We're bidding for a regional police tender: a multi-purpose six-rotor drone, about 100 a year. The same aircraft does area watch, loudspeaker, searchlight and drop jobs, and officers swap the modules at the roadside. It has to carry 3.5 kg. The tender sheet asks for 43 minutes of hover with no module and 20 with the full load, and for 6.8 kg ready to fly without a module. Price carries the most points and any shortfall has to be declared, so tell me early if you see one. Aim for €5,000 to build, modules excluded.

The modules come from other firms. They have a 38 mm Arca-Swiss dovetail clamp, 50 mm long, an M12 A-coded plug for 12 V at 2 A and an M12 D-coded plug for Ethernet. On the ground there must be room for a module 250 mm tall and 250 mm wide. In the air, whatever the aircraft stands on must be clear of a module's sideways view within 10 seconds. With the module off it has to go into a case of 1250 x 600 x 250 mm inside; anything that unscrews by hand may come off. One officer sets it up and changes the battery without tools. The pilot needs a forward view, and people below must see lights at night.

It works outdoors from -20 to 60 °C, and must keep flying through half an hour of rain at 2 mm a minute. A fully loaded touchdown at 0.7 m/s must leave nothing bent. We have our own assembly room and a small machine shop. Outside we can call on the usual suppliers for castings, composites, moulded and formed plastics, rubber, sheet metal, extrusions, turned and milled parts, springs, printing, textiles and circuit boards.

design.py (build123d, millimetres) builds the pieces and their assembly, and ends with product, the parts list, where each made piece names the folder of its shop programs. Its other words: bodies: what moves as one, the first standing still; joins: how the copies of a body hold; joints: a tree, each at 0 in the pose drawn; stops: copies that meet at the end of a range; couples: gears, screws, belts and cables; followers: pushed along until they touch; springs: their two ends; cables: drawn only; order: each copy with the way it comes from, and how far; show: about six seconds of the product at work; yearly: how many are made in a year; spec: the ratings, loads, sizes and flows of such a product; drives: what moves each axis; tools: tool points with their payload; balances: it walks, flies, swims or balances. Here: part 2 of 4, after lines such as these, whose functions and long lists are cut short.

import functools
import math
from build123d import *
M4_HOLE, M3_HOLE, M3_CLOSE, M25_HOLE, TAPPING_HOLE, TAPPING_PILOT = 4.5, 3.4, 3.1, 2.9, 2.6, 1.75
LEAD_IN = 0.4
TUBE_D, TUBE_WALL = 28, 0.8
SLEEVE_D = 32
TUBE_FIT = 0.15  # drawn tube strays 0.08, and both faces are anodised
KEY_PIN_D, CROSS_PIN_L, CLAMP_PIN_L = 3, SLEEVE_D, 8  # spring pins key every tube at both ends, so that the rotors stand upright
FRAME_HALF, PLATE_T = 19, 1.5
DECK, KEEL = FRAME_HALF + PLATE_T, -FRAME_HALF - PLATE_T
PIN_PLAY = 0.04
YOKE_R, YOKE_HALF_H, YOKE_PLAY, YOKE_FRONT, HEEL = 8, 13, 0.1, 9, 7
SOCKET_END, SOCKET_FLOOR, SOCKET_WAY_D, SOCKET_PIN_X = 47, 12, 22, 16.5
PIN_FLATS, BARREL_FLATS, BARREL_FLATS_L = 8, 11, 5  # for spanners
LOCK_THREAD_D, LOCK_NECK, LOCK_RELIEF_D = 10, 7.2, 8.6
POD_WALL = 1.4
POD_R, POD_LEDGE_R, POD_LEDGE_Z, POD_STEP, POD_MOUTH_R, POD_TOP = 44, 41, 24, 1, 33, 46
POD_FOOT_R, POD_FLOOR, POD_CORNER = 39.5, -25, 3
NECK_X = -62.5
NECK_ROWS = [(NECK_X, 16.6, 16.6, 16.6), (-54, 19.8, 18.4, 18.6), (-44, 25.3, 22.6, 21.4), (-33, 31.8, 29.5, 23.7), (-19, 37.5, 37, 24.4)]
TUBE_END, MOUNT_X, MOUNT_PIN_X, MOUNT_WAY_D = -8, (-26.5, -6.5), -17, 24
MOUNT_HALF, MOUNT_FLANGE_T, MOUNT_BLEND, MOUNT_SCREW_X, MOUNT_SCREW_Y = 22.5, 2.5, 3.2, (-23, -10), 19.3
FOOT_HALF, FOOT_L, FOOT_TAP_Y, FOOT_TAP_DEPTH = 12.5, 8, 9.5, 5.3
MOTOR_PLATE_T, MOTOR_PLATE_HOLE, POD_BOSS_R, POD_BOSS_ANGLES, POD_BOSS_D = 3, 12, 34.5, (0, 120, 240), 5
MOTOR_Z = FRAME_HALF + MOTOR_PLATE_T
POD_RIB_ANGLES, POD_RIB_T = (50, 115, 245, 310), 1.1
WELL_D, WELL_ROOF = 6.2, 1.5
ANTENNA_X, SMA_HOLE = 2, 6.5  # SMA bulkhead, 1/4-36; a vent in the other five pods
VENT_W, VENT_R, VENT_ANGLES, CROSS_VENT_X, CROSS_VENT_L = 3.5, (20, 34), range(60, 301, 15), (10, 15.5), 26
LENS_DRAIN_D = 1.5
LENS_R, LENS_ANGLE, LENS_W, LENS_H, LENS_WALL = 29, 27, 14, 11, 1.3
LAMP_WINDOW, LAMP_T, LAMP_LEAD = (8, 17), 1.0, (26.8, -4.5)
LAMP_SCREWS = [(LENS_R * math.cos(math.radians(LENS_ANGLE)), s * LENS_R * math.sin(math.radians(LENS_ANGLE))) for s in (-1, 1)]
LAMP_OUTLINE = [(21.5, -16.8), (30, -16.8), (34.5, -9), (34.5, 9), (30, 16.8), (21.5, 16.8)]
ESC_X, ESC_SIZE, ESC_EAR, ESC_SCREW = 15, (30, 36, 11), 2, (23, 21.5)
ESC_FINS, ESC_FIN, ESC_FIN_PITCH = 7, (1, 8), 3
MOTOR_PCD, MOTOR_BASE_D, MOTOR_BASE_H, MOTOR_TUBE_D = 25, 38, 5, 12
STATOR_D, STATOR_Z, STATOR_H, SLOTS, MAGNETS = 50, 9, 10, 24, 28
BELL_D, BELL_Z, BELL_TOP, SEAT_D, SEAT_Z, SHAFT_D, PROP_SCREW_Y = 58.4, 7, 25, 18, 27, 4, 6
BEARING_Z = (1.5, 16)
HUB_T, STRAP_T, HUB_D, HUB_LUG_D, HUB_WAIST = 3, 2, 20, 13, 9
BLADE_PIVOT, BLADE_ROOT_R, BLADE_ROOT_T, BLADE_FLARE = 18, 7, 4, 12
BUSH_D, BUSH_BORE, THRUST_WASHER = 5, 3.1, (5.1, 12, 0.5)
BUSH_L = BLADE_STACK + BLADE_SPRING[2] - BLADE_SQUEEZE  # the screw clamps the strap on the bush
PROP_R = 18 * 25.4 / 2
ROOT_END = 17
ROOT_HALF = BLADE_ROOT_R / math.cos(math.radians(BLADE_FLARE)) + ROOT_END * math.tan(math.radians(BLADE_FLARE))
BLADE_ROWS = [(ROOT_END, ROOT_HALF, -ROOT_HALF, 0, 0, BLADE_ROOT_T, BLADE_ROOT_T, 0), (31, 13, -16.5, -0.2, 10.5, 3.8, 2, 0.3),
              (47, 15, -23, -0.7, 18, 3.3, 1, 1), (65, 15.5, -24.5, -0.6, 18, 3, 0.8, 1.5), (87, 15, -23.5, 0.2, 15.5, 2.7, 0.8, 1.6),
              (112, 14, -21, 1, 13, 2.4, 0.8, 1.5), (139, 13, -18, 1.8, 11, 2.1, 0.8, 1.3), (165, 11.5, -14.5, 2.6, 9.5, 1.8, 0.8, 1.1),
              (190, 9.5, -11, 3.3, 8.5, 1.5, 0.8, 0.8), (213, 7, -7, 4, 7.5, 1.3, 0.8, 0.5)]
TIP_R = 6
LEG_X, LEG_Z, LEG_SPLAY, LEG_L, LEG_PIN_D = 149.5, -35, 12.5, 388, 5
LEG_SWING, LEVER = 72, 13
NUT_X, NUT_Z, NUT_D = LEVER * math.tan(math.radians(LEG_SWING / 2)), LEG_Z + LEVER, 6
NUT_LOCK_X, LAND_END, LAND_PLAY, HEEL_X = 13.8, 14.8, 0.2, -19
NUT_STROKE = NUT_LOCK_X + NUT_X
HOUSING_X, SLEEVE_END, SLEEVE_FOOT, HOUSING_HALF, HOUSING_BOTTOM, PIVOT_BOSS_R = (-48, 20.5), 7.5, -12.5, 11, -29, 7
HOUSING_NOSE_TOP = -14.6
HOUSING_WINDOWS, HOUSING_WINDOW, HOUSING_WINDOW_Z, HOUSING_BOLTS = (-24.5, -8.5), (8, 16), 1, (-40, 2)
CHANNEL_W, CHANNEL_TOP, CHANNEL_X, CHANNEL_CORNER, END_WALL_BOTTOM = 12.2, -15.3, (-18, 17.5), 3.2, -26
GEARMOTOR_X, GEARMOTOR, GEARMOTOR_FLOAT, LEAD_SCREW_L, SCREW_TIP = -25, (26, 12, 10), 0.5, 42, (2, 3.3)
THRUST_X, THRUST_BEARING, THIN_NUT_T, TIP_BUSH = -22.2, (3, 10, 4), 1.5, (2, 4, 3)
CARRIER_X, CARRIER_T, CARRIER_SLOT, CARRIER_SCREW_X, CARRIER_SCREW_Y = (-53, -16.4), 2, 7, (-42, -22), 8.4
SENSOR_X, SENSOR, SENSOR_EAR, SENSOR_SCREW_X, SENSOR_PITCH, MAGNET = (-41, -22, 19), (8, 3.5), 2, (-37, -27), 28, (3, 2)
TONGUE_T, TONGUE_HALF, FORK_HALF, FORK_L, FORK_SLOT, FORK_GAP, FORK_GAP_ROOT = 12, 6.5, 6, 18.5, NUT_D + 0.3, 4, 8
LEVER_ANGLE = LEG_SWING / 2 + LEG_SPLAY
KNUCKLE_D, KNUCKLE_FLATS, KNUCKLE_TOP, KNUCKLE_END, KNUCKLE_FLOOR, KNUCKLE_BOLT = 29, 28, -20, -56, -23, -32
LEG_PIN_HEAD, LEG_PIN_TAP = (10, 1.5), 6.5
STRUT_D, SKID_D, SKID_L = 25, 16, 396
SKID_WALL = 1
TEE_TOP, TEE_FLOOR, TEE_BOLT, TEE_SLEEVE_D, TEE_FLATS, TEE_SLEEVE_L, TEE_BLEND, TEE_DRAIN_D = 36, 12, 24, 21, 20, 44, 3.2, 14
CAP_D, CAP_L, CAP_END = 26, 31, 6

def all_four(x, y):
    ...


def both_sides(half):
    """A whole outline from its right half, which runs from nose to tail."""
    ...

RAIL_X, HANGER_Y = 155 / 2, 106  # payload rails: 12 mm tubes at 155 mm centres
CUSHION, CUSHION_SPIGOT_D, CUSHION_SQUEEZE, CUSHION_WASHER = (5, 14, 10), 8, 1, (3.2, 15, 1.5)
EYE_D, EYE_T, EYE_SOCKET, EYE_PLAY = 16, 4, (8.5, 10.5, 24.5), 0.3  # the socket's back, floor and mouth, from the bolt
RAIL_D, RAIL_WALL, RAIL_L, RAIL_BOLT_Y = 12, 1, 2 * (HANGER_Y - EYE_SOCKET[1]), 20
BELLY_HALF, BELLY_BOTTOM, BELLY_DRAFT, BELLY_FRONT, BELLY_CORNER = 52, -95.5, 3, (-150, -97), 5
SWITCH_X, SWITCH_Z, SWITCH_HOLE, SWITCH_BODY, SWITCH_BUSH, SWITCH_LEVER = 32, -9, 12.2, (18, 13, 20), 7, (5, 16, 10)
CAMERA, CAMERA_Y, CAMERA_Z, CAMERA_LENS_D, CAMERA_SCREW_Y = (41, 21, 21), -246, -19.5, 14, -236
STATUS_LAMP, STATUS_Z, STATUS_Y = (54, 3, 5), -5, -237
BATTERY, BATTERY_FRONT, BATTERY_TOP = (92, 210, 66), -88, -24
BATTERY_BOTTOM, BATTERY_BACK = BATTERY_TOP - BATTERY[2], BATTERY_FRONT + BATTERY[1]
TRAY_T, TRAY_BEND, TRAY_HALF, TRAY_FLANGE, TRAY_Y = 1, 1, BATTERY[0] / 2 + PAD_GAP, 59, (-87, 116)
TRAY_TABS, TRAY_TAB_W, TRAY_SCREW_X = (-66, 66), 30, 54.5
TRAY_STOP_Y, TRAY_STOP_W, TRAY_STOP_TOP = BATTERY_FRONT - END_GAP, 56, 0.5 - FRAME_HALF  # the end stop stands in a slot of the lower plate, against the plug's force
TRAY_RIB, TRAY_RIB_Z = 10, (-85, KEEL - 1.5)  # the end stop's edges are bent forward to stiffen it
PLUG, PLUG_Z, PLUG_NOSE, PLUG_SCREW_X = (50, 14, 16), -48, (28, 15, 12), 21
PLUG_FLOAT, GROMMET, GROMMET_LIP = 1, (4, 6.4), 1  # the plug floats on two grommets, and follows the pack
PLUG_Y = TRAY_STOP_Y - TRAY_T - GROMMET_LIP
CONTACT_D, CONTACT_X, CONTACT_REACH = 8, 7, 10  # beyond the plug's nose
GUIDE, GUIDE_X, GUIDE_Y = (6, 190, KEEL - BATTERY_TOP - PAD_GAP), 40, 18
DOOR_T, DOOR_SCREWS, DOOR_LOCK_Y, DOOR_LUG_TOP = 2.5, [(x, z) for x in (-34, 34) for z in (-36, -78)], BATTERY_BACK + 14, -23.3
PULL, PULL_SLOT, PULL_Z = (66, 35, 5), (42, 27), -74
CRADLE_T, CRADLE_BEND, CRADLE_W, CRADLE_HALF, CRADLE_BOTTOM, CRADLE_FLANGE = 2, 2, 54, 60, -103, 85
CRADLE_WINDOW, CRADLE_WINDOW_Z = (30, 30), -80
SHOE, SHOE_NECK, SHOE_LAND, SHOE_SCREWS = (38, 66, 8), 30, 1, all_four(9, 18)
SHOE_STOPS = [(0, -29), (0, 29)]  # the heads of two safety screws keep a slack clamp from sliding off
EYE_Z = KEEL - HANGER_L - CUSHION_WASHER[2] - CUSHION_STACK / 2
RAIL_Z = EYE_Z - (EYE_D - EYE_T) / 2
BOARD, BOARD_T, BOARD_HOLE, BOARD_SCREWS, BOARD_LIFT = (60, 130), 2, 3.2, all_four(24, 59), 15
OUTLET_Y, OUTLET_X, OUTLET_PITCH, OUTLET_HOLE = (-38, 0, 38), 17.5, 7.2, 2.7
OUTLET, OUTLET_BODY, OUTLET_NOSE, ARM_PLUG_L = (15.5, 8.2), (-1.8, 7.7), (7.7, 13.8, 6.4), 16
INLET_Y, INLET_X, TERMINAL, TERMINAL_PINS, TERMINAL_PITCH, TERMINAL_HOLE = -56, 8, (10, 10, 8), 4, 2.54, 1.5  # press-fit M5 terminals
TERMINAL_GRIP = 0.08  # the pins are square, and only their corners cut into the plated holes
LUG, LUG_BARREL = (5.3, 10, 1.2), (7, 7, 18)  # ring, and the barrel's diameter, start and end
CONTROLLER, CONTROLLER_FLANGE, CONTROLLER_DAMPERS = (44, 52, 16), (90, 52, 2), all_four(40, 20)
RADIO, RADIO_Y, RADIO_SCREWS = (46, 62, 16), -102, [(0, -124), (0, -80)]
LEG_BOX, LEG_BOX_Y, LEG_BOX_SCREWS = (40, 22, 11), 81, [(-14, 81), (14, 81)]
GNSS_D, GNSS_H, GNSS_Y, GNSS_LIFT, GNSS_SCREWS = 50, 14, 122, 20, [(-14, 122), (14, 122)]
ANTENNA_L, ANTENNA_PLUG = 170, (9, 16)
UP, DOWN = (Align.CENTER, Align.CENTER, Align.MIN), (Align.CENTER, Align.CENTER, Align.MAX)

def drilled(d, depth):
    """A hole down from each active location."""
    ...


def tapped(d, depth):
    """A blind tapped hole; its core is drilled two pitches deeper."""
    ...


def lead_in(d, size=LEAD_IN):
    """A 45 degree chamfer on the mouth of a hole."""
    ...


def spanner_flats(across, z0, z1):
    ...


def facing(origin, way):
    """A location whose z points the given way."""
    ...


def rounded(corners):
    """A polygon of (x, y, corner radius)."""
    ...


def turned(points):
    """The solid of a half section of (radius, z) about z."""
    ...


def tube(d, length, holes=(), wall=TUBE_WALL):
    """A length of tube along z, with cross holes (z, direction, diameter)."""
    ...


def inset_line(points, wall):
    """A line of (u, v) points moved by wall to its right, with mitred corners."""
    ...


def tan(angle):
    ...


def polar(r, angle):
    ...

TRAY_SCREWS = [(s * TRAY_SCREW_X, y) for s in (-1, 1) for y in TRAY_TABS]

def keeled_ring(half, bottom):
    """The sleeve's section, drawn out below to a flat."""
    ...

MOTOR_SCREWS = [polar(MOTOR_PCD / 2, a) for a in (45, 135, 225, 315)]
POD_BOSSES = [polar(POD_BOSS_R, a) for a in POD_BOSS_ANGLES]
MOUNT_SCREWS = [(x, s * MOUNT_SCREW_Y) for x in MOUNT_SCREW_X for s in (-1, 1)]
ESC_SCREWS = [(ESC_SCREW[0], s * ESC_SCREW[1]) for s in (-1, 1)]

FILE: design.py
MOTOR_PLATE_TAPS = MOUNT_SCREWS + ESC_SCREWS
POD_WELLS = [(MOUNT_X[1] - FOOT_L / 2, s * FOOT_TAP_Y) for s in (-1, 1)]
COUNTERSINK_D = 6.8


def make_motor_mount():
    (x0, x1), r, under = MOUNT_X, SLEEVE_D / 2, FRAME_HALF - MOUNT_FLANGE_T
    blend = (math.sqrt((r + MOUNT_BLEND) ** 2 - (under - MOUNT_BLEND) ** 2), under - MOUNT_BLEND)
    foot = keeled_ring(FOOT_HALF, -FRAME_HALF)
    with BuildPart() as part:
        with BuildSketch(Plane.YZ.offset(x0)):  # sleeve, and the flange for the motor plate
            Polygon((0, 0), *both_sides([blend, (blend[0], under), (MOUNT_HALF, under), (MOUNT_HALF, FRAME_HALF)]), align=None)
            with Locations(*both_sides([blend])):
                Circle(MOUNT_BLEND, mode=Mode.SUBTRACT)
            Circle(r)
        extrude(amount=x1 - x0)
        extrude(Plane.YZ.offset(x1) * foot, FOOT_L, dir=(-1, 0, 0))  # foot for the pod's lower half
        with Locations(facing((x0, 0, 0), (-1, 0, 0))):
            drilled(TUBE_D + TUBE_FIT, TUBE_END - x0)
            lead_in(TUBE_D + TUBE_FIT)
        with Locations(facing((x1, 0, 0), (1, 0, 0))):
            drilled(MOUNT_WAY_D, x1 - x0)
            lead_in(MOUNT_WAY_D)
        with Locations(facing((MOUNT_PIN_X, r + 1, 0), (0, 1, 0))):
            drilled(KEY_PIN_D, 2 * r + 2)
        with Locations(*[(x, y, FRAME_HALF) for x, y in MOUNT_SCREWS]):
            drilled(M3_HOLE, MOUNT_FLANGE_T)
        with Locations(*[facing((x, y, -FRAME_HALF), (0, 0, -1)) for x, y in POD_WELLS]):
            tapped(3, FOOT_TAP_DEPTH)
    return part.part


def make_motor_plate():
    half = [(POD_BOSS_R + 3.6, 4, 3), (27, 8, 3), (27.5, 26, 4), (18.5, 26, 4), (16, 13, 3), (-4, 13, 5), (-7, 23, 6), (-15.5, 35, 3), (-21, 33, 3),
            (-27.5, 17, 3), (-15, 10, 4)]
    outline = rounded(half + [(x, -y, r) for x, y, r in reversed(half)])
    with BuildPart() as part:
        extrude(outline, MOTOR_PLATE_T)
        with Locations((0, 0, MOTOR_PLATE_T)):
            drilled(MOTOR_PLATE_HOLE, MOTOR_PLATE_T)
        with Locations(*[(x, y, MOTOR_PLATE_T) for x, y in POD_BOSSES]):
            drilled(TAPPING_HOLE, MOTOR_PLATE_T)
        with Locations(*[(x, y, MOTOR_PLATE_T) for x, y in MOTOR_PLATE_TAPS]):
            drilled(3, MOTOR_PLATE_T)
        with Locations(*[facing((x, y, 0), (0, 0, -1)) for x, y in MOTOR_SCREWS]):
            drilled(M3_HOLE, MOTOR_PLATE_T)
            lead_in(M3_HOLE, (COUNTERSINK_D - M3_HOLE) / 2)
    return part.part


def neck_section(x, half_w, half_h, side):
    """Half an oval whose flanks leave the parting with draft."""
    sunk = 0.04 * half_h
    with BuildSketch(Plane.YZ.offset(x)) as section:
        with Locations((0, -side * sunk)):
            Ellipse(half_w, half_h + sunk)
        split(bisect_by=Plane.XZ, keep=Keep.BOTTOM if side > 0 else Keep.TOP)
    return section.sketch


@functools.cache
def pod_body(side, wall=0.0):
    """The upper (+1) or lower (-1) half of the pod as a solid; with wall, the room in it."""
    rows = [(x, w - wall * 1.1, (high - wall * 1.15) if side > 0 else (deep - wall * 1.05)) for x, w, high, deep in NECK_ROWS]
    if wall:  # the room runs out through the neck's mouth
        rows[0] = (NECK_X - 1, *[size - wall for size in NECK_ROWS[0][1:3]])
    sections = [neck_section(*row, side) for row in rows]
    with BuildPart() as body:
        with BuildSketch(Plane.XZ) as half:
            with BuildLine():
                if side > 0:
                    ledge = (POD_LEDGE_R - wall, POD_LEDGE_Z - wall * 0.4)
                    step = (POD_LEDGE_R - POD_STEP - wall, POD_LEDGE_Z + POD_STEP - wall * 0.4)
                    mouth = (POD_MOUTH_R - wall, POD_TOP)
                    TangentArc((POD_R - wall, 0), ledge, tangent=(-tan(2), 1))
                    Line(ledge, step)
                    RadiusArc(step, mouth, -120)
                    Polyline(mouth, (0, POD_TOP), (0, 0), (POD_R - wall, 0))
                else:
                    foot = (POD_FOOT_R - wall, POD_FLOOR + wall)
                    TangentArc((POD_R - wall, 0), foot, tangent=(-tan(2), -1))
                    Polyline(foot, (0, foot[1]), (0, 0), (POD_R - wall, 0))
            make_face()
            if side < 0:
                fillet(half.vertices().sort_by_distance((*foot, 0))[0], POD_CORNER - wall)
        revolve(axis=Axis.Z)
        loft(sections)
    return body.part


@functools.cache
def pod_top_bosses():
    """Three screw bosses, each tied to the wall."""
    outer = pod_body(1, POD_WALL / 2)
    with BuildPart() as part:
        with BuildSketch(Plane.XY.offset(MOTOR_Z)):
            with PolarLocations(POD_BOSS_R, len(POD_BOSS_ANGLES)):
                Circle(POD_BOSS_D / 2)
                Rectangle(8, POD_WALL, align=(Align.MIN, Align.CENTER))
        extrude(amount=POD_TOP - MOTOR_Z - 1, taper=-0.6)
        add(outer, mode=Mode.INTERSECT)
        with Locations(*[(x, y, MOTOR_Z) for x, y in POD_BOSSES]):
            Cone(TAPPING_PILOT / 2, TAPPING_PILOT / 2 - 0.1, 11.5, align=UP, mode=Mode.SUBTRACT)
    return part.part


def make_pod_top():
    outer, room, bosses = pod_body(1), pod_body(1, POD_WALL), pod_top_bosses()
    with BuildPart() as part:
        add(outer)
        add(room, mode=Mode.SUBTRACT)
        add(bosses)
    return part.part


@functools.cache
def pod_bottom_ribs():
    """The two screw wells, and four ribs that rise past the seam to locate the top."""
    outer, floor = pod_body(-1, POD_WALL / 2), POD_FLOOR + POD_WALL / 2
    rib_x = POD_R - POD_WALL - 2.4
    with BuildPart() as part:
        with BuildSketch(Plane.XY.offset(floor)):
            for angle in POD_RIB_ANGLES:
                with Locations(Pos(*polar(rib_x, angle)) * Rot(0, 0, angle)):
                    Rectangle(6, POD_RIB_T + 0.45, align=(Align.MIN, Align.CENTER))
        extrude(amount=-floor, taper=0.55)
        add(outer, mode=Mode.INTERSECT)
        with BuildSketch():
            for angle in POD_RIB_ANGLES:
                with Locations(Pos(*polar(rib_x + 0.3, angle)) * Rot(0, 0, angle)):
                    Rectangle(1.9, POD_RIB_T - 0.1, align=(Align.MIN, Align.CENTER))
        extrude(amount=2.5)
        with Locations(*[(x, y, floor) for x, y in POD_WELLS]):
            Cone(WELL_D / 2 + POD_WALL + 0.1, WELL_D / 2 + POD_WALL - 0.1, -FRAME_HALF - floor, align=UP)
    return part.part


@functools.cache
def pod_bottom_holes():
    with BuildPart() as part:
        with Locations(*[(x, y, POD_FLOOR) for x, y in POD_WELLS]):
            Cone(WELL_D / 2 + 0.1, WELL_D / 2, -FRAME_HALF - WELL_ROOF - POD_FLOOR, align=UP)
            Cylinder(M3_HOLE / 2, -FRAME_HALF - POD_FLOOR, align=UP)
        with BuildSketch(Plane.XY.offset(POD_FLOOR)):
            with Locations((LENS_R, 0)):
                RectangleRounded(*LAMP_WINDOW, 1.5)
            with Locations(*LAMP_SCREWS):
                Circle(TAPPING_HOLE / 2)
            with Locations((ANTENNA_X, 0)):
                Circle(SMA_HOLE / 2)
            with Locations(*[Rot(0, 0, angle) * Pos(sum(VENT_R) / 2, 0) for angle in VENT_ANGLES]):
                SlotOverall(VENT_R[1] - VENT_R[0], VENT_W)
            with Locations(*[(x, 0) for x in CROSS_VENT_X]):
                SlotOverall(CROSS_VENT_L, VENT_W, rotation=90)
        extrude(amount=POD_WALL)
    return part.part


def make_pod_bottom():
    outer, room, ribs, holes = pod_body(-1), pod_body(-1, POD_WALL), pod_bottom_ribs(), pod_bottom_holes()
    with BuildPart() as part:
        add(outer)
        add(room, mode=Mode.SUBTRACT)
        add(ribs)
        add(holes, mode=Mode.SUBTRACT)
    return part.part


@functools.cache
def lens_body(wall=0.0):
    """The lens as a solid, crown up; with wall, the room in it."""
    with BuildPart() as body:
        with BuildSketch():
            SlotArc(Edge.make_circle(LENS_R, start_angle=-LENS_ANGLE, end_angle=LENS_ANGLE), LENS_W - 2 * wall)
        extrude(amount=LENS_H - wall, dir=(0, 0, 1), taper=6)
        fillet(body.edges().group_by(Axis.Z)[-1], 2.5 - wall)
    return body.part


def make_lens():
    outer, room = lens_body(), lens_body(LENS_WALL)
    with BuildPart() as part:
        add(outer)
        add(room, mode=Mode.SUBTRACT)
        with Locations(*LAMP_SCREWS):
            Cone(2.1, 2.3, LENS_H - LENS_WALL + 0.2, align=UP)
            Cone(TAPPING_PILOT / 2 + 0.05, TAPPING_PILOT / 2, LENS_H - LENS_WALL, align=UP, mode=Mode.SUBTRACT)
        with Locations((LENS_R, 0, LENS_H)):
            drilled(LENS_DRAIN_D, 2 * LENS_WALL)
    return part.part


def make_lamp_board():
    with BuildPart() as part:
        with BuildSketch():
            Polygon(*LAMP_OUTLINE, align=None)
            with Locations(*LAMP_SCREWS):
                Circle(TAPPING_HOLE / 2, mode=Mode.SUBTRACT)
        extrude(amount=LAMP_T)
    return part.part


# ---------------------------------------------------------------- propeller


def hub_plan(centre_d):
    with BuildSketch() as plan:
        Rectangle(2 * BLADE_PIVOT, HUB_WAIST)
        with Locations((-BLADE_PIVOT, 0), (BLADE_PIVOT, 0)):
            Circle(HUB_LUG_D / 2)
        if centre_d:
            Circle(centre_d / 2)
        fillet(plan.vertices().filter_by(lambda v: abs(abs(v.Y) - HUB_WAIST / 2) < 0.01), 2.1)
    return plan.sketch


def make_hub():
    plan = hub_plan(HUB_D)
    with BuildPart() as part:
        extrude(plan, HUB_T)
        with Locations((0, 0, HUB_T)):
            drilled(SHAFT_D, HUB_T)
        with Locations((0, -PROP_SCREW_Y, HUB_T), (0, PROP_SCREW_Y, HUB_T)):
            drilled(M3_HOLE, HUB_T)
        with Locations((-BLADE_PIVOT, 0, HUB_T), (BLADE_PIVOT, 0, HUB_T)):
            drilled(3, HUB_T)
        with Locations(facing((0, 0, 0), (0, 0, -1))):
            lead_in(SHAFT_D)
    return part.part


def make_hub_strap():
    plan = hub_plan(0)
    with BuildPart() as part:
        extrude(plan, STRAP_T)
        with Locations((-BLADE_PIVOT, 0, STRAP_T), (BLADE_PIVOT, 0, STRAP_T)):
            drilled(M3_HOLE, STRAP_T)
        with Locations((0, -PROP_SCREW_Y, STRAP_T), (0, PROP_SCREW_Y, STRAP_T)):  # the hub screws' heads pass
            drilled(6, STRAP_T)
    return part.part


def make_blade_bush():
    with BuildPart() as part:
        Cylinder(BUSH_D / 2 - 0.05, BUSH_L, align=UP)
        with Locations((0, 0, BUSH_L)):
            drilled(BUSH_BORE, BUSH_L)
    return part.part


AEROFOIL = [(0, 0), (0.08, 0.55), (0.3, 1), (0.6, 0.76), (1, 0)]  # share of the chord from the leading edge, share of the crown


def blade_section(span, lead, trail, rise, pitch, thick, edge, arch):
    def point(share, height):
        y = lead + (trail - lead) * share
        return y, rise - thick / 2 + (y - (lead + trail) / 2) * tan(pitch) + 4 * arch * share * (1 - share) + height

    with BuildSketch(Plane.YZ.offset(span)) as section:
        with BuildLine():
            Spline(*[point(share, edge + (thick - edge) * crown) for share, crown in AEROFOIL])
            Line(point(1, edge), point(1, 0))
            Spline(*[point(share, 0) for share, _ in reversed(AEROFOIL)])
            Line(point(0, 0), point(0, edge))
        make_face()
    return section.sketch


@functools.cache
def make_blade_ccw():
    sections = [blade_section(*row) for row in BLADE_ROWS]
    tip, touch = PROP_R - BLADE_PIVOT, polar(BLADE_ROOT_R, 90 + BLADE_FLARE)
    tip_plan = rounded([(-20, -40, 0), (tip - 33, -40, 0), (tip, -6, TIP_R), (tip, 6.5, TIP_R), (tip - 33, 40, 0), (-20, 40, 0)])
    with BuildPart() as part:
        loft(sections)
        extrude(tip_plan, 20, both=True, mode=Mode.INTERSECT)
        with BuildSketch():
            with BuildLine():
                ThreePointArc(touch, (-BLADE_ROOT_R, 0), (touch[0], -touch[1]))
                Polyline((touch[0], -touch[1]), (ROOT_END, -ROOT_HALF), (ROOT_END, ROOT_HALF), touch)
            make_face()
            Circle(BUSH_D / 2 + 0.05, mode=Mode.SUBTRACT)
        extrude(amount=BLADE_ROOT_T / 2, both=True)
    return part.part


def make_blade_cw():
    blade = make_blade_ccw()
    with BuildPart() as part:
        add(mirror(blade, Plane.XZ, mode=Mode.PRIVATE))
    return part.part


# ---------------------------------------------------------------- legs


NUT_SLOT_W, NUT_SLOT_AT = NUT_D + 0.1, ((NUT_LOCK_X - NUT_X) / 2, NUT_Z)
CARRIER_SCREWS = [(x, s * CARRIER_SCREW_Y) for x in CARRIER_SCREW_X for s in (-1, 1)]
GEARMOTOR_TOP = NUT_Z + GEARMOTOR[2] / 2 + 0.1
GEARMOTOR_BACK = GEARMOTOR_X - GEARMOTOR[0]
CARRIER_TAP_DEPTH = 5
# the channel's steps, along and up to: under the end wall, for the gearmotor, for the lever
CHANNELS = [((HOUSING_X[0] - 8, HOUSING_X[1] + 8), END_WALL_BOTTOM), ((HOUSING_X[0] - 8, CHANNEL_X[1]), GEARMOTOR_TOP), (CHANNEL_X, CHANNEL_TOP)]
# the carrier's seats, along: the gearmotor floats in its own, so that its gearbox takes no thrust
CARRIER_SEATS = [(GEARMOTOR_BACK - GEARMOTOR_FLOAT, GEARMOTOR_X + GEARMOTOR_FLOAT), (THRUST_X - 0.05, THRUST_X + THRUST_BEARING[2] + 0.05)]


def make_leg_housing():
    (x0, x1), r, boss = HOUSING_X, SLEEVE_D / 2, PIVOT_BOSS_R
    flank = rounded([(x0, HOUSING_BOTTOM, 0), (-boss - 2, HOUSING_BOTTOM, 4.5), (-boss, LEG_Z - boss, boss - 1), (boss, LEG_Z - boss, boss - 1),
                     (boss + 1, HOUSING_BOTTOM - 2, 3.5), (x1, HOUSING_BOTTOM, 4), (x1, HOUSING_NOSE_TOP, 3), (SLEEVE_END, HOUSING_NOSE_TOP, 3.2),
                     (SLEEVE_END, -8, 0), (x0, -8, 0)])
    with BuildPart() as part:
        with BuildSketch(Plane.YZ.offset(x0)):  # sleeve
            with BuildLine():
                ThreePointArc((r, 0), (0, r), (-r, 0))
                Polyline((-r, 0), (-r, SLEEVE_FOOT), (r, SLEEVE_FOOT), (r, 0))
            make_face()
        extrude(amount=SLEEVE_END - x0)
        extrude(Plane.XZ * flank, HOUSING_HALF, both=True)
        with Locations(facing((x0, 0, 0), (-1, 0, 0))):
            drilled(TUBE_D + TUBE_FIT, x1 - x0)
            lead_in(TUBE_D + TUBE_FIT)
        for (start, end), top in CHANNELS:
            with BuildSketch(Plane.XY.offset(top)):
                with Locations(((start + end) / 2, 0)):
                    RectangleRounded(end - start, CHANNEL_W, CHANNEL_CORNER)
            extrude(amount=-30, mode=Mode.SUBTRACT)
        with Locations(facing((x1, 0, NUT_Z), (1, 0, 0))):
            drilled(TIP_BUSH[1], x1 - CHANNEL_X[1])
        with BuildSketch(Plane.XZ):
            with Locations(*[(x, HOUSING_WINDOW_Z) for x in HOUSING_WINDOWS]):
                RectangleRounded(*HOUSING_WINDOW, 3.2)
            with Locations(NUT_SLOT_AT):  # the slot's ends stop the nut
                SlotOverall(NUT_STROKE + NUT_D, NUT_SLOT_W)
            with Locations((0, LEG_Z)):
                Circle(LEG_PIN_D / 2)
            with Locations(*[(x, 0) for x in HOUSING_BOLTS]):
                Circle(M3_CLOSE / 2)
        extrude(amount=r, both=True, mode=Mode.SUBTRACT)
        with Locations(*[facing((0, s * HOUSING_HALF, LEG_Z), (0, s, 0)) for s in (-1, 1)]):
            lead_in(LEG_PIN_D)
        with Locations(*[facing((x, y, HOUSING_BOTTOM), (0, 0, -1)) for x, y in CARRIER_SCREWS]):
            tapped(2.5, CARRIER_TAP_DEPTH)
        with Locations(*[facing((x, HOUSING_HALF, NUT_Z), (0, 1, 0)) for x in SENSOR_SCREW_X]):  # in both flanks, so that one housing serves left and right
            drilled(2.5, 2 * HOUSING_HALF)
    return part.part


def make_motor_carrier():
    middle, length, floor = sum(CARRIER_X) / 2, CARRIER_X[1] - CARRIER_X[0], NUT_Z - GEARMOTOR[2] / 2
    with BuildPart() as part:
        with BuildSketch(Plane.XY.offset(HOUSING_BOTTOM)):
            with Locations((middle, 0)):
                RectangleRounded(length, 2 * HOUSING_HALF + 1, 2)
            with Locations(*CARRIER_SCREWS):
                Circle(M25_HOLE / 2, mode=Mode.SUBTRACT)
        extrude(amount=-CARRIER_T)
        with Locations((middle, 0, HOUSING_BOTTOM)):
            Box(length, CHANNEL_W - 0.3, GEARMOTOR_TOP - 0.4 - HOUSING_BOTTOM, align=UP)
        for start, end in CARRIER_SEATS:
            with Locations(((start + end) / 2, 0, floor)):
                Box(end - start, 20, 20, align=UP, mode=Mode.SUBTRACT)
        with Locations((middle, 0, NUT_Z - CARRIER_SLOT / 2)):
            Box(50, CARRIER_SLOT, 20, align=UP, mode=Mode.SUBTRACT)
    return part.part


def make_leg_knuckle():
    """The pivot is the origin, along y; the strut runs down z."""
    lever = Rot(0, 0, 90 - LEVER_ANGLE)
    land, heel = LEVER - NUT_D / 2 - LAND_PLAY, HOUSING_BOTTOM - CARRIER_T - LEG_Z

    def level(x, z, r):
        """A corner, given in the housing's axes with the leg down."""
        return *tuple((Rot(0, 0, -LEG_SPLAY) * Pos(x, z)).position)[:2], r

    tine = [(*tuple((lever * Pos(FORK_L, across)).position)[:2], r) for across, r in ((0, 0), (FORK_HALF, 2))]
    throat = heel * tan(LEG_SWING / 2) - FORK_HALF / math.cos(math.radians(LEG_SWING / 2))
    outline = rounded([(TONGUE_HALF, KNUCKLE_TOP, 0), (TONGUE_HALF, -2.5, 4), level(LAND_END, land - 4, 2), level(LAND_END, land, 0.5), level(NUT_X, land, 0), *tine,
                       level(throat, heel, 4), level(HEEL_X, heel, 0.5), level(HEEL_X, heel - 3, 2), (-TONGUE_HALF, -6, 4), (-TONGUE_HALF, KNUCKLE_TOP, 0)])
    with BuildSketch() as flank:
        add(outline)
        with Locations((0, KNUCKLE_TOP)):
            Rectangle(2 * TONGUE_HALF + 6.4, 3.2, align=(Align.CENTER, Align.MIN))
        with Locations(*[(s * (TONGUE_HALF + 3.2), KNUCKLE_TOP + 3.2) for s in (-1, 1)]):
            Circle(3.2, mode=Mode.SUBTRACT)
        with Locations(lever * Pos(LEVER - 0.3 + 10, 0)):
            SlotCenterToCenter(20, FORK_SLOT, mode=Mode.SUBTRACT)
        Circle(LEG_PIN_D / 2, mode=Mode.SUBTRACT)
    with BuildPart() as part:
        extrude(Plane.XZ * flank.sketch, TONGUE_T / 2, both=True)
        with Locations(Rot(0, LEVER_ANGLE, 0) * Pos(0, 0, FORK_GAP_ROOT)):  # the lead screw passes through the fork
            Box(30, FORK_GAP, 20, align=UP, mode=Mode.SUBTRACT)
        with BuildSketch(Plane.XY.offset(KNUCKLE_TOP)):
            Circle(KNUCKLE_D / 2)
            Rectangle(KNUCKLE_D, KNUCKLE_FLATS, mode=Mode.INTERSECT)
        extrude(amount=KNUCKLE_END - KNUCKLE_TOP)
        with Locations(facing((0, 0, KNUCKLE_END), (0, 0, -1))):
            drilled(STRUT_D + TUBE_FIT, KNUCKLE_FLOOR - KNUCKLE_END)
            lead_in(STRUT_D + TUBE_FIT)
        with Locations(facing((0, KNUCKLE_D, KNUCKLE_BOLT), (0, 1, 0))):
            drilled(M3_CLOSE, 2 * KNUCKLE_D)
        with Locations(facing((0, TONGUE_T / 2, 0), (0, 1, 0))):
            lead_in(LEG_PIN_D)
    return part.part


LEG_PIN_L, LEG_PIN_R = 2 * HOUSING_HALF + 0.1, (LEG_PIN_D - PIN_PLAY) / 2
LEG_PIN_PROFILE = [(0, -LEG_PIN_L), (LEG_PIN_R - 0.3, -LEG_PIN_L), (LEG_PIN_R, -LEG_PIN_L + 0.3), (LEG_PIN_R, 0), (LEG_PIN_HEAD[0] / 2, 0),
                   (LEG_PIN_HEAD[0] / 2, LEG_PIN_HEAD[1]), (0, LEG_PIN_HEAD[1])]


def make_leg_pin():
    with BuildPart() as part:
        with BuildSketch(Plane.XZ):
            Polygon(*LEG_PIN_PROFILE, align=None)
        revolve(axis=Axis.Z)
        with Locations(facing((0, 0, -LEG_PIN_L), (0, 0, -1))):
            tapped(3, LEG_PIN_TAP)
        spanner_flats(PIN_FLATS, 0, LEG_PIN_HEAD[1])
    return part.part


NUT_L = 2 * HOUSING_HALF - 0.4


def make_barrel_nut():
    with BuildPart() as part:
        Cylinder(NUT_D / 2, NUT_L)
        chamfer(part.edges().filter_by(GeomType.CIRCLE), LEAD_IN)
        with Locations(facing((NUT_D, 0, 0), (1, 0, 0))):
            drilled(3, 2 * NUT_D)
        with Locations((0, 0, NUT_L / 2)):
            drilled(MAGNET[0] + 0.1, MAGNET[1])
    return part.part


STRUT_L = LEG_L - TEE_FLOOR + KNUCKLE_FLOOR
STRUT_HOLES = [(TEE_BOLT - TEE_FLOOR, (1, 0, 0), M3_CLOSE), (STRUT_L + KNUCKLE_BOLT - KNUCKLE_FLOOR, (0, 1, 0), M3_CLOSE)]
SKID_HOLES = [(SKID_L / 2, (1, 0, 0), M3_CLOSE)]


def make_strut():
    return tube(STRUT_D, STRUT_L, STRUT_HOLES)


def make_skid():
    return tube(SKID_D, SKID_L, SKID_HOLES, SKID_WALL)


def make_tee():
    """The skid lies along y; the strut stands on z."""
    r, half = TEE_SLEEVE_D / 2, TEE_FLATS / 2
    with BuildPart() as part:
        with BuildSketch(Plane.XZ):  # the skid's sleeve, with flats for its bolt
            Circle(r)
            Rectangle(TEE_FLATS, TEE_SLEEVE_D + 1, mode=Mode.INTERSECT)
        extrude(amount=TEE_SLEEVE_L / 2, both=True)
        with BuildSketch(Plane.XZ):  # saddle
            Polygon(*both_sides([(half, 0), (half, r - TEE_BLEND), (half + TEE_BLEND, r - TEE_BLEND), (half + TEE_BLEND, r)]), align=None)
            with Locations(*both_sides([(half + TEE_BLEND, r - TEE_BLEND)])):
                Circle(TEE_BLEND, mode=Mode.SUBTRACT)
        extrude(amount=KNUCKLE_D / 2, both=True)
        with BuildSketch(Plane.XY.offset(r)):  # the strut's socket
            Circle(KNUCKLE_D / 2)
            Rectangle(KNUCKLE_FLATS, KNUCKLE_D + 1, mode=Mode.INTERSECT)
        extrude(amount=TEE_TOP - r)
        with Locations(*[facing((KNUCKLE_D, 0, z), (1, 0, 0)) for z in (TEE_BOLT, 0)]):
            drilled(M3_CLOSE, 2 * KNUCKLE_D)
        with Locations((0, 0, TEE_TOP)):
            drilled(STRUT_D + TUBE_FIT, TEE_TOP - TEE_FLOOR)
            lead_in(STRUT_D + TUBE_FIT)
            drilled(TEE_DRAIN_D, TEE_TOP)
        with Locations(*[facing((0, s * TEE_SLEEVE_L / 2, 0), (0, s, 0)) for s in (-1, 1)]):
            drilled(SKID_D + TUBE_FIT, TEE_SLEEVE_L)
            lead_in(SKID_D + TUBE_FIT)
    return part.part


CAP_BORE = SKID_D - 0.4


def make_skid_cap():
    """The mouth is at z = 0."""
    r = CAP_D / 2
    section = rounded([(CAP_BORE / 2, 0, 0), (r, 0, 2), (r, CAP_L - 11, 6), (r - 2.5, CAP_L, 4), (0, CAP_L, 0), (0, CAP_L - CAP_END, 0), (CAP_BORE / 2, CAP_L - CAP_END, 0)])
    with BuildPart() as part:
        revolve(Plane.XZ * section, Axis.Z)
    return part.part


# ---------------------------------------------------------------- battery bay and payload mount


def bent_strip(points, thickness, bend):
    """The section of a sheet whose one face follows points, with inside radius bend; the sheet lies to the right."""
    other = inset_line(points, thickness)
    turns = [0] + [(b[0] - a[0]) * (c[1] - b[1]) - (b[1] - a[1]) * (c[0] - b[0]) for a, b, c in zip(points, points[1:], points[2:])] + [0]
    radius = lambda turn: 0 if not turn else bend if turn > 0 else bend + thickness
    return rounded([(*p, radius(t)) for p, t in zip(points, turns)] + [(*p, radius(-t)) for p, t in zip(other, turns)][::-1])


TRAY_WALL_TOP = KEEL - 6
TRAY_FLOOR_WINDOWS, TRAY_FLOOR_WINDOW = (-48, 16, 80), (60, 52)
TRAY_SIDE_WINDOWS, TRAY_SIDE_WINDOW, TRAY_SIDE_Z = (-48, 16, 80), (52, 42), -58
PLUG_WINDOW = (PLUG_NOSE[0] + 2 * PLUG_FLOAT, PLUG_NOSE[2] + 2 * PLUG_FLOAT)

def make_battery_tray():
    section = bent_strip([(-TRAY_FLANGE, KEEL), (-TRAY_HALF, KEEL), (-TRAY_HALF, BATTERY_BOTTOM), (TRAY_HALF, BATTERY_BOTTOM),
                          (TRAY_HALF, KEEL), (TRAY_FLANGE, KEEL)], TRAY_T, TRAY_BEND)
    stop = bent_strip([(TRAY_STOP_Y, TRAY_STOP_TOP), (TRAY_STOP_Y, BATTERY_BOTTOM), (TRAY_Y[0], BATTERY_BOTTOM)], TRAY_T, TRAY_BEND)
    rib_x = TRAY_STOP_W / 2 + TRAY_BEND
    ribs = bent_strip(both_sides([(rib_x, TRAY_STOP_Y - TRAY_RIB), (rib_x, TRAY_STOP_Y - TRAY_T)]), TRAY_T, TRAY_BEND)
    with BuildPart() as part:
        extrude(Plane.XZ.offset(-TRAY_Y[1]) * section, TRAY_Y[1] - TRAY_Y[0], dir=(0, -1, 0))
        with BuildSketch(Plane.XY.offset(TRAY_WALL_TOP)):  # only four tabs reach the plate
            Rectangle(200, 400)
            with Locations(*[(0, y) for y in TRAY_TABS]):
                Rectangle(200, TRAY_TAB_W, mode=Mode.SUBTRACT)
        extrude(amount=10, mode=Mode.SUBTRACT)
        extrude(Plane.YZ * stop, TRAY_STOP_W / 2, both=True)
        extrude(Plane.XY.offset(TRAY_RIB_Z[0]) * ribs, TRAY_RIB_Z[1] - TRAY_RIB_Z[0], dir=(0, 0, 1))
        with BuildSketch(Plane.XY.offset(BATTERY_BOTTOM)):
            with Locations(*[(0, y) for y in TRAY_FLOOR_WINDOWS]):
                RectangleRounded(*TRAY_FLOOR_WINDOW, 6)
        extrude(amount=-TRAY_T, mode=Mode.SUBTRACT)
        with BuildSketch(Plane.YZ):
            with Locations(*[(y, TRAY_SIDE_Z) for y in TRAY_SIDE_WINDOWS]):
                RectangleRounded(*TRAY_SIDE_WINDOW, 6)
        extrude(amount=60, both=True, mode=Mode.SUBTRACT)
        with BuildSketch(Plane.XZ.offset(-TRAY_STOP_Y)):
            with Locations((0, PLUG_Z)):
                RectangleRounded(*PLUG_WINDOW, 1)
            with Locations((-PLUG_SCREW_X, PLUG_Z), (PLUG_SCREW_X, PLUG_Z)):
                Circle(GROMMET[1] / 2)
        extrude(amount=TRAY_T, mode=Mode.SUBTRACT)
        with Locations(*[(x, y, KEEL) for x, y in TRAY_SCREWS]):
            drilled(M3_HOLE, TRAY_T)
    return part.part


def make_battery_guide():
    with BuildPart() as part:
        with BuildSketch():
            SlotOverall(GUIDE[1], GUIDE[0], rotation=90)
        extrude(amount=GUIDE[2])
    return part.part


DOOR_LUG_T, DOOR_NUT = LOCK_NECK, (16, 5)


def make_battery_door():
    top_half = BELLY_HALF + (DOOR_LUG_TOP - BELLY_BOTTOM) * tan(BELLY_DRAFT)
    face = rounded(both_sides([(BELLY_HALF, BELLY_BOTTOM, BELLY_CORNER), (top_half, DOOR_LUG_TOP, 2)]))
    with BuildPart() as part:
        extrude(Plane.XZ.offset(-BATTERY_BACK) * face, DOOR_T, dir=(0, 1, 0))
        with BuildSketch(Plane.XY.offset(DOOR_LUG_TOP)):  # lug for the lock
            with Locations((0, BATTERY_BACK)):
                Trapezoid(44, DOOR_LOCK_Y + 11 - BATTERY_BACK, 66, align=(Align.CENTER, Align.MIN))
        extrude(amount=-DOOR_LUG_T)
        with BuildSketch(Plane.XY.offset(PULL_Z)):  # pull, for two fingers
            with Locations((0, BATTERY_BACK)):
                Trapezoid(*PULL[:2], 80, align=(Align.CENTER, Align.MIN))
            with Locations((0, BATTERY_BACK + DOOR_T + 0.5)):
                RectangleRounded(*PULL_SLOT, 6, align=(Align.CENTER, Align.MIN), mode=Mode.SUBTRACT)
        extrude(amount=PULL[2])
        with Locations((0, DOOR_LOCK_Y, DOOR_LUG_TOP)):
            drilled(LOCK_THREAD_D + 0.4, DOOR_LUG_T)
        with BuildSketch(Plane.XY.offset(DOOR_LUG_TOP)):  # traps the lock's nut, ISO 8675 M10 x 1
            with Locations((0, DOOR_LOCK_Y)):
                RegularPolygon(DOOR_NUT[0] / 2 + 0.2, 6, major_radius=False)
        extrude(amount=-DOOR_NUT[1], mode=Mode.SUBTRACT)
        with Locations(*[facing((x, BATTERY_BACK + DOOR_T, z), (0, 1, 0)) for x, z in DOOR_SCREWS]):
            drilled(M3_HOLE, DOOR_T)
    return part.part


RAIL_HOLES = [(RAIL_L / 2 + s * RAIL_BOLT_Y, (0, 1, 0), M3_HOLE) for s in (-1, 1)]


def make_payload_rail():
    return tube(RAIL_D, RAIL_L, RAIL_HOLES, RAIL_WALL)


def make_rail_eye():
    """The bolt stands on z; the rail runs along +y."""
    back, floor, mouth = EYE_SOCKET
    with BuildPart() as part:
        with BuildSketch():
            Circle(EYE_D / 2)
            Polygon(*both_sides([(EYE_D / 2, 0), (EYE_D / 2 - 1, floor + 2), (2, mouth)]), align=None)
            Circle(CUSHION_SPIGOT_D / 2, mode=Mode.SUBTRACT)
        extrude(amount=EYE_T / 2, both=True)
        with Locations(facing((0, mouth, RAIL_Z - EYE_Z), (0, 1, 0))):
            Cylinder(EYE_D / 2 - 0.2, mouth - back, align=DOWN)
            drilled(RAIL_D + EYE_PLAY, mouth - floor)
            lead_in(RAIL_D + EYE_PLAY)
    return part.part


CRADLE_TOP = RAIL_Z - RAIL_D / 2
CRADLE_BOLTS = all_four(RAIL_X, RAIL_BOLT_Y)


def make_payload_cradle():
    section = bent_strip([(-CRADLE_FLANGE, CRADLE_TOP), (-CRADLE_HALF, CRADLE_TOP), (-CRADLE_HALF, CRADLE_BOTTOM), (CRADLE_HALF, CRADLE_BOTTOM),
                          (CRADLE_HALF, CRADLE_TOP), (CRADLE_FLANGE, CRADLE_TOP)], CRADLE_T, CRADLE_BEND)
    with BuildPart() as part:
        extrude(Plane.XZ * section, CRADLE_W / 2, both=True)
        with Locations(*[(x, y, CRADLE_TOP) for x, y in CRADLE_BOLTS], *[(x, y, CRADLE_BOTTOM) for x, y in SHOE_SCREWS]):
            drilled(M3_HOLE, CRADLE_T)
        with BuildSketch(Plane.YZ):
            with Locations((0, CRADLE_WINDOW_Z)):
                RectangleRounded(*CRADLE_WINDOW, 6)
        extrude(amount=CRADLE_FLANGE, both=True, mode=Mode.SUBTRACT)
    return part.part


SHOE_POCKET = (24, 27, 6)


def make_payload_shoe():
    """Arca-Swiss dovetail; the face that the module bears on is at z = 0."""
    (width, length, height), flank = SHOE, (SHOE[0] - SHOE_NECK) / 2
    with BuildPart() as part:
        with BuildSketch(Plane.XZ):
            Polygon(*both_sides([(width / 2, 0), (width / 2, SHOE_LAND), (SHOE_NECK / 2, SHOE_LAND + flank), (SHOE_NECK / 2, height)]), align=None)
        extrude(amount=length / 2, both=True)
        with BuildSketch(Plane.XY.offset(height)):
            RectangleRounded(*SHOE_POCKET[:2], 4.5)
        extrude(amount=-SHOE_POCKET[2], mode=Mode.SUBTRACT)
        with Locations(*[(x, y, height) for x, y in SHOE_SCREWS + SHOE_STOPS]):
            drilled(3, height)
    return part.part


def make_power_board():
    with BuildPart() as part:
        with BuildSketch():
            RectangleRounded(*BOARD, 3)
            with Locations(*BOARD_SCREWS):
                Circle(BOARD_HOLE / 2, mode=Mode.SUBTRACT)
            with Locations((-INLET_X, INLET_Y), (INLET_X, INLET_Y)):
                with GridLocations(TERMINAL_PITCH, TERMINAL_PITCH, TERMINAL_PINS, TERMINAL_PINS):
                    Circle(TERMINAL_HOLE / 2, mode=Mode.SUBTRACT)
            with Locations(*[(x, y + row) for row in OUTLET_Y for x, y in all_four(OUTLET_X, OUTLET_PITCH / 2)]):
                Circle(OUTLET_HOLE / 2, mode=Mode.SUBTRACT)
        extrude(amount=BOARD_T)
    return part.part


# ---------------------------------------------------------------- bought units


def make_motor_base():
    with BuildPart() as part:
        Cylinder(MOTOR_BASE_D / 2, MOTOR_BASE_H, align=UP)
        Cylinder(MOTOR_TUBE_D / 2, BEARING_Z[1] + 4, align=UP)
        Cylinder(4.5, BEARING_Z[0] + 4, align=UP, mode=Mode.SUBTRACT)
        with Locations((0, 0, BEARING_Z[1] + 4)):
            drilled(9, 4)
            drilled(7.5, 20)
        with Locations(*[(x, y, MOTOR_BASE_H) for x, y in MOTOR_SCREWS]):
            drilled(3, MOTOR_BASE_H)
    return part.part


def make_motor_stator():
    """Lamination stack on its spider, with a coil on each tooth."""
    with BuildPart() as part:
        with BuildSketch(Plane.XY.offset(STATOR_Z)):
            Circle(17)
            with PolarLocations(11, 6):
                Circle(3.5, mode=Mode.SUBTRACT)
            Circle(MOTOR_TUBE_D / 2, mode=Mode.SUBTRACT)
            with PolarLocations(STATOR_D / 2 - 0.7, SLOTS):
                Rectangle(1.2, 5.2)
        extrude(amount=STATOR_H)
        with Locations((0, 0, STATOR_Z + STATOR_H / 2)):
            with PolarLocations(20.3, SLOTS):
                Box(7.2, 4.1, STATOR_H + 4)
    return part.part


def make_motor_bearing():  # 4 x 9 x 4, shielded
    with BuildPart() as part:
        Cylinder(4.5, 4, align=UP)
        Cylinder(SHAFT_D / 2, 4, align=UP, mode=Mode.SUBTRACT)
    return part.part


def make_motor_bell():
    """Vented bell with its shaft and magnets."""
    r, shaft = BELL_D / 2, SHAFT_D / 2 - 0.02
    section = [(0, 0.6), (3, 0.6), (3, BEARING_Z[0] - 0.05), (shaft, BEARING_Z[0] - 0.05), (shaft, BEARING_Z[1] + 4.05), (3, BEARING_Z[1] + 4.05), (3, 21),
               (SEAT_D / 2, 21), (SEAT_D / 2 + 2, BELL_TOP - 2), (r - 3.5, BELL_TOP - 2), (r - 1.7, BELL_TOP - 3.5), (r - 1.7, BELL_Z), (r, BELL_Z),
               (r, BELL_TOP - 2.5), (r - 2.5, BELL_TOP), (SEAT_D / 2 + 1, BELL_TOP), (SEAT_D / 2, SEAT_Z), (shaft, SEAT_Z), (shaft, SEAT_Z + 2.5),
               (shaft - 0.4, SEAT_Z + 2.9), (0, SEAT_Z + 2.9)]
    with BuildPart() as part:
        with BuildSketch(Plane.XZ):
            Polygon(*section, align=None)
        revolve(axis=Axis.Z)
        with BuildSketch(Plane.XY.offset(BELL_TOP - 4)):  # cooling vents
            for k in range(8):
                SlotArc(Edge.make_circle(23.3, start_angle=45 * k - 8, end_angle=45 * k + 8), 6)
            with PolarLocations(15, 8, start_angle=22.5):
                Circle(2.2)
        extrude(amount=5, dir=(0, 0, 1), mode=Mode.SUBTRACT)
        with Locations((0, 0, STATOR_Z + STATOR_H / 2)):
            with PolarLocations(STATOR_D / 2 + 0.4, MAGNETS):
                Box(2.3, 4.6, STATOR_H, align=(Align.MIN, Align.CENTER, Align.CENTER))
        with Locations((0, -PROP_SCREW_Y, SEAT_Z), (0, PROP_SCREW_Y, SEAT_Z)):
            drilled(3, SEAT_Z - 21)
    return part.part


def make_speed_controller():
    """It hangs by its strap, at z = 0, clear of the motor's plate and with its fins down."""
    with BuildPart() as part:
        with Locations((ESC_X, 0, -ESC_EAR)):
            Box(*ESC_SIZE, align=DOWN)
        fillet(part.edges().filter_by(Axis.Z), 2)
        with Locations((ESC_X - 4, 0, -ESC_EAR - ESC_SIZE[2])):
            with GridLocations(ESC_FIN_PITCH, 0, ESC_FINS, 1):
                Box(ESC_FIN[0], ESC_SIZE[1] - 4, ESC_FIN[1], align=DOWN)
        with BuildSketch():
            with Locations((ESC_SCREW[0], 0)):
                SlotCenterToCenter(2 * ESC_SCREW[1], 7, rotation=90)
            with Locations((ESC_SCREW[0], -ESC_SCREW[1]), (ESC_SCREW[0], ESC_SCREW[1])):
                Circle(M3_HOLE / 2, mode=Mode.SUBTRACT)
        extrude(amount=-ESC_EAR)
    return part.part


def make_gearmotor():
    with BuildPart() as part:
        with BuildSketch(Plane.YZ):
            Rectangle(*GEARMOTOR[1:])
        extrude(amount=-9)
        with BuildSketch(Plane.YZ):
            Circle(GEARMOTOR[1] / 2 - 0.05)
            Rectangle(*GEARMOTOR[1:], mode=Mode.INTERSECT)
        extrude(amount=-GEARMOTOR[0])
        with Locations(facing((0, 0, 0), (1, 0, 0))):
            drilled(3.06, 8)
    return part.part


def make_lead_screw():
    tip = SCREW_TIP[0] / 2 - 0.02
    return turned([(0, -7.9), (1.5, -7.9), (1.5, LEAD_SCREW_L), (tip, LEAD_SCREW_L), (tip, LEAD_SCREW_L + SCREW_TIP[1]), (0, LEAD_SCREW_L + SCREW_TIP[1])])


def make_thin_nut():
    outline = turned([(1.5, 0), (2.75, 0), (3.2, 0.35), (3.2, THIN_NUT_T - 0.35), (2.75, THIN_NUT_T), (1.5, THIN_NUT_T)])
    with BuildPart() as part:
        with BuildSketch():
            RegularPolygon(2.75, 6, major_radius=False)
        extrude(amount=THIN_NUT_T)
        add(outline, mode=Mode.INTERSECT)
    return part.part


def make_magnet():
    with BuildPart() as part:
        Cylinder(MAGNET[0] / 2, MAGNET[1], align=UP)
        chamfer(part.edges().filter_by(GeomType.CIRCLE), 0.15)
    return part.part


def make_end_sensor():
    """A potted strip that lies on z = 0; its lead leaves at -x."""
    start, step, end = SENSOR_X
    with BuildPart() as part:
        for x, height in ((start, SENSOR_EAR), (step, SENSOR[1])):
            with Locations((x, 0, 0)):
                Box(end - x, SENSOR[0], height, align=(Align.MIN, Align.CENTER, Align.MIN))
        with Locations(*[(x, 0, SENSOR_EAR) for x in SENSOR_SCREW_X]):
            drilled(M25_HOLE, SENSOR_EAR)
    return part.part


def boxed(size, taps=(), corner=3):
    """A boxed unit standing on z = 0, with M3 holes in its base."""
    with BuildPart() as part:
        Box(*size, align=UP)
        fillet(part.edges().filter_by(Axis.Z), corner)
        chamfer(part.edges().group_by(Axis.Z)[-1], 1)
        for x, y in taps:
            with Locations(facing((x, y, 0), (0, 0, -1))):
                drilled(3, 6)
    return part.part


RADIO_TAPS = [(x, y - RADIO_Y) for x, y in RADIO_SCREWS]
LEG_BOX_TAPS = [(x, y - LEG_BOX_Y) for x, y in LEG_BOX_SCREWS]
GNSS_TAPS = [(x, y - GNSS_Y) for x, y in GNSS_SCREWS]


def make_radio():
    return boxed(RADIO, RADIO_TAPS)


def make_leg_controller():
    return boxed(LEG_BOX, LEG_BOX_TAPS)


def make_flight_controller():
    case = boxed(CONTROLLER)
    with BuildPart() as part:
        add(case)
        with BuildSketch():
            RectangleRounded(*CONTROLLER_FLANGE[:2], 5)
            with Locations(*CONTROLLER_DAMPERS):
                Circle(M3_HOLE / 2, mode=Mode.SUBTRACT)
        extrude(amount=CONTROLLER_FLANGE[2])
    return part.part


def make_satellite_receiver():
    with BuildPart() as part:
        Cylinder(GNSS_D / 2, GNSS_H, align=UP)
        fillet(part.edges().group_by(Axis.Z)[-1], 4)
        with Locations(*[facing((x, y, 0), (0, 0, -1)) for x, y in GNSS_TAPS]):
            drilled(3, 7)
    return part.part


def make_battery():
    with BuildPart() as part:
        with Locations((0, BATTERY_FRONT, BATTERY_TOP)):
            Box(*BATTERY, align=(Align.CENTER, Align.MIN, Align.MAX))
        fillet(part.edges().filter_by(Axis.Y), 3)
        chamfer(part.edges().group_by(Axis.Y)[0], 1.5)
        with Locations((0, PLUG_Y, PLUG_Z)):  # socket
            Box(PLUG_NOSE[0] + 0.4, 2 * (PLUG_NOSE[1] + 1), PLUG_NOSE[2] + 0.4, mode=Mode.SUBTRACT)
        with Locations(*[facing((s * PLUG_SCREW_X, BATTERY_FRONT, PLUG_Z), (0, -1, 0)) for s in (-1, 1)]):
            drilled(8, 3.5)
        with Locations(*[facing((s * CONTACT_X, PLUG_Y, PLUG_Z), (0, -1, 0)) for s in (-1, 1)]):
            drilled(CONTACT_D, PLUG_NOSE[1] + CONTACT_REACH + 1)
        with Locations(*[facing((x, BATTERY_BACK, z), (0, 1, 0)) for x, z in DOOR_SCREWS]):
            drilled(3, 7)
    return part.part


def make_battery_plug():
    """Its flange bears on its grommets at y = 0."""
    with BuildPart() as part:
        Box(*PLUG, align=(Align.CENTER, Align.MAX, Align.CENTER))
        Box(*PLUG_NOSE, align=(Align.CENTER, Align.MIN, Align.CENTER))
        chamfer(part.edges().group_by(Axis.Y)[-1], 1)
        with Locations(*[facing((s * PLUG_SCREW_X, 0, 0), (0, 1, 0)) for s in (-1, 1)]):
            drilled(3, 7)
        with Locations(*[facing((s * CONTACT_X, PLUG_NOSE[1], 0), (0, 1, 0)) for s in (-1, 1)]):
            drilled(CONTACT_D, PLUG[1] + PLUG_NOSE[1])
    return part.part


def make_battery_contact():
    r, length = CONTACT_D / 2, PLUG[1] + PLUG_NOSE[1] + CONTACT_REACH
    return turned([(0, 0), (r, 0), (r, length - 1), (r - 1, length), (0, length)])


def make_grommet():
    """Its groove takes the tray, from z = 0 up."""
    bore, r, lip = GROMMET[0] / 2, GROMMET[1] / 2, GROMMET_LIP
    return turned([(bore, -lip), (r + 1.2, -lip), (r + 1.2, 0), (r, 0), (r, TRAY_T), (r + 1.2, TRAY_T), (r + 1.2, TRAY_T + lip), (bore, TRAY_T + lip)])


def make_hinge_liner():
    """Lines the socket's cable way; its flange lies on the seat's floor at z = 0."""
    r, length = SOCKET_WAY_D / 2, SOCKET_FLOOR + YOKE_R
    return turned([(r - 0.2, -length), (r + 0.1, -length), (r + 0.1, 0), (r + 1.5, 0), (r + 1.5, 1), (r - 0.7, 1), (r - 0.7, 0.5 - length)])


def make_tube_grommet():
    """Its lip lies on the tube's end at z = 0."""
    bore, grip = TUBE_D / 2 - TUBE_WALL - 1, TUBE_D / 2 - TUBE_WALL + 0.2
    return turned([(bore, -3), (grip, -3), (grip, 0), (TUBE_D / 2, 0), (TUBE_D / 2, 1), (bore, 1)])


def make_arm_outlet():
    """Its solder pins stand at the origin; it opens to +x."""
    with BuildPart() as part:
        with Locations((OUTLET_BODY[0], 0, OUTLET[1] / 2)):
            Box(OUTLET_BODY[1] - OUTLET_BODY[0], *OUTLET, align=(Align.MIN, Align.CENTER, Align.CENTER))
        with Locations((OUTLET_BODY[1], 0, OUTLET[1] / 2)):
            Box(*OUTLET_NOSE, align=(Align.MIN, Align.CENTER, Align.CENTER))
    return part.part


def make_arm_plug():
    """As it sits on its outlet; the wires leave at +x."""
    with BuildPart() as part:
        with Locations((OUTLET_BODY[1], 0, OUTLET[1] / 2)):
            Box(ARM_PLUG_L, *OUTLET, align=(Align.MIN, Align.CENTER, Align.CENTER))
            Box(*OUTLET_NOSE, align=(Align.MIN, Align.CENTER, Align.CENTER), mode=Mode.SUBTRACT)
    return part.part


def make_battery_terminal():
    with BuildPart() as part:
        Box(*TERMINAL, align=UP)
        with BuildSketch():
            with GridLocations(TERMINAL_PITCH, TERMINAL_PITCH, TERMINAL_PINS, TERMINAL_PINS):
                RegularPolygon((TERMINAL_HOLE + TERMINAL_GRIP) / 2, 4, rotation=45)
        extrude(amount=-BOARD_T - 1)
        with Locations((0, 0, TERMINAL[2])):
            drilled(5, TERMINAL[2] - 0.5)
    return part.part


def make_lug():
    """Its ring lies on z = 0; the lead leaves at -y."""
    (bore, outside, thickness), (d, start, end) = LUG, LUG_BARREL
    with BuildPart() as part:
        with BuildSketch():
            Circle(outside / 2)
            Rectangle(d - 1, start + 2, align=(Align.CENTER, Align.MAX))
            Circle(bore / 2, mode=Mode.SUBTRACT)
        extrude(amount=thickness)
        with Locations(facing((0, -end, d / 2 - 0.2), (0, -1, 0))):
            Cylinder(d / 2, end - start, align=DOWN)
    return part.part


def make_camera():
    with BuildPart() as part:
        Box(*CAMERA, align=(Align.CENTER, Align.MIN, Align.CENTER))
        fillet(part.edges().filter_by(Axis.Y), 1.5)
        with BuildSketch(Plane.XZ):
            RectangleRounded(CAMERA_LENS_D, CAMERA_LENS_D, 2)
        extrude(amount=-4, mode=Mode.SUBTRACT)
        with Locations(*[facing((s * CAMERA[0] / 2, CAMERA_SCREW_Y - CAMERA_Y, 0), (s, 0, 0)) for s in (-1, 1)]):
            drilled(2.5, 5)
    return part.part


def make_camera_lens():
    with BuildPart() as part:
        with BuildSketch(Plane.XZ.offset(-4)):
            RectangleRounded(CAMERA_LENS_D, CAMERA_LENS_D, 2)
        extrude(amount=3.5)
        with BuildSketch(Plane.XZ.offset(-0.5)):
            Circle(5.5)
        extrude(amount=1.5)
        with Locations(facing((0, -1, 0), (0, -1, 0))):
            lead_in(6, 1.5)
    return part.part


def make_status_lamp():
    with BuildPart() as part:
        with BuildSketch(Plane.XZ):
            RectangleRounded(STATUS_LAMP[0], STATUS_LAMP[2], 1.5)
        extrude(amount=STATUS_LAMP[1])
    return part.part


SMA_D = 6.35


def make_antenna_socket():
    """SMA bulkhead jack; its hexagon lies on the pod's floor at z = 0."""
    with BuildPart() as part:
        with BuildSketch():
            RegularPolygon(4, 6, major_radius=False)
        extrude(amount=2)
        Cylinder(2, 6, align=UP)
        Cylinder(SMA_D / 2, 10, align=DOWN)
    return part.part


def make_antenna_nut():
    with BuildPart() as part:
        with BuildSketch():
            RegularPolygon(4, 6, major_radius=False)
            Circle(SMA_D / 2, mode=Mode.SUBTRACT)
        extrude(amount=-2)
    return part.part


def make_antenna_plug():
    with BuildPart() as part:
        Cylinder(ANTENNA_PLUG[0] / 2, ANTENNA_PLUG[1], align=DOWN)
        chamfer(part.edges().group_by(Axis.Z)[-1], 0.5)
        drilled(SMA_D, 6)
    return part.part


def make_antenna():
    return turned([(0, 0), (5.2, 0), (5.2, -8), (3.6, -60), (2.4, -66), (2, -ANTENNA_L + 14), (3.6, -ANTENNA_L + 11), (4, -ANTENNA_L + 3), (2.5, -ANTENNA_L), (0, -ANTENNA_L)])


def make_safety_switch():
    """Its body lies on the wall's inside at z = 0; the bush and the lever stand out below."""
    d, length, tilt = SWITCH_LEVER
    with BuildPart() as part:
        Box(*SWITCH_BODY, align=UP)
        Cylinder(6, SWITCH_BUSH, align=DOWN)
        with Locations(Pos(0, 0, 3 - SWITCH_BUSH) * Rot(tilt, 0, 0)):
            Cylinder(d / 2, length, align=DOWN)
    return part.part


SOCKET_THREAD = 5
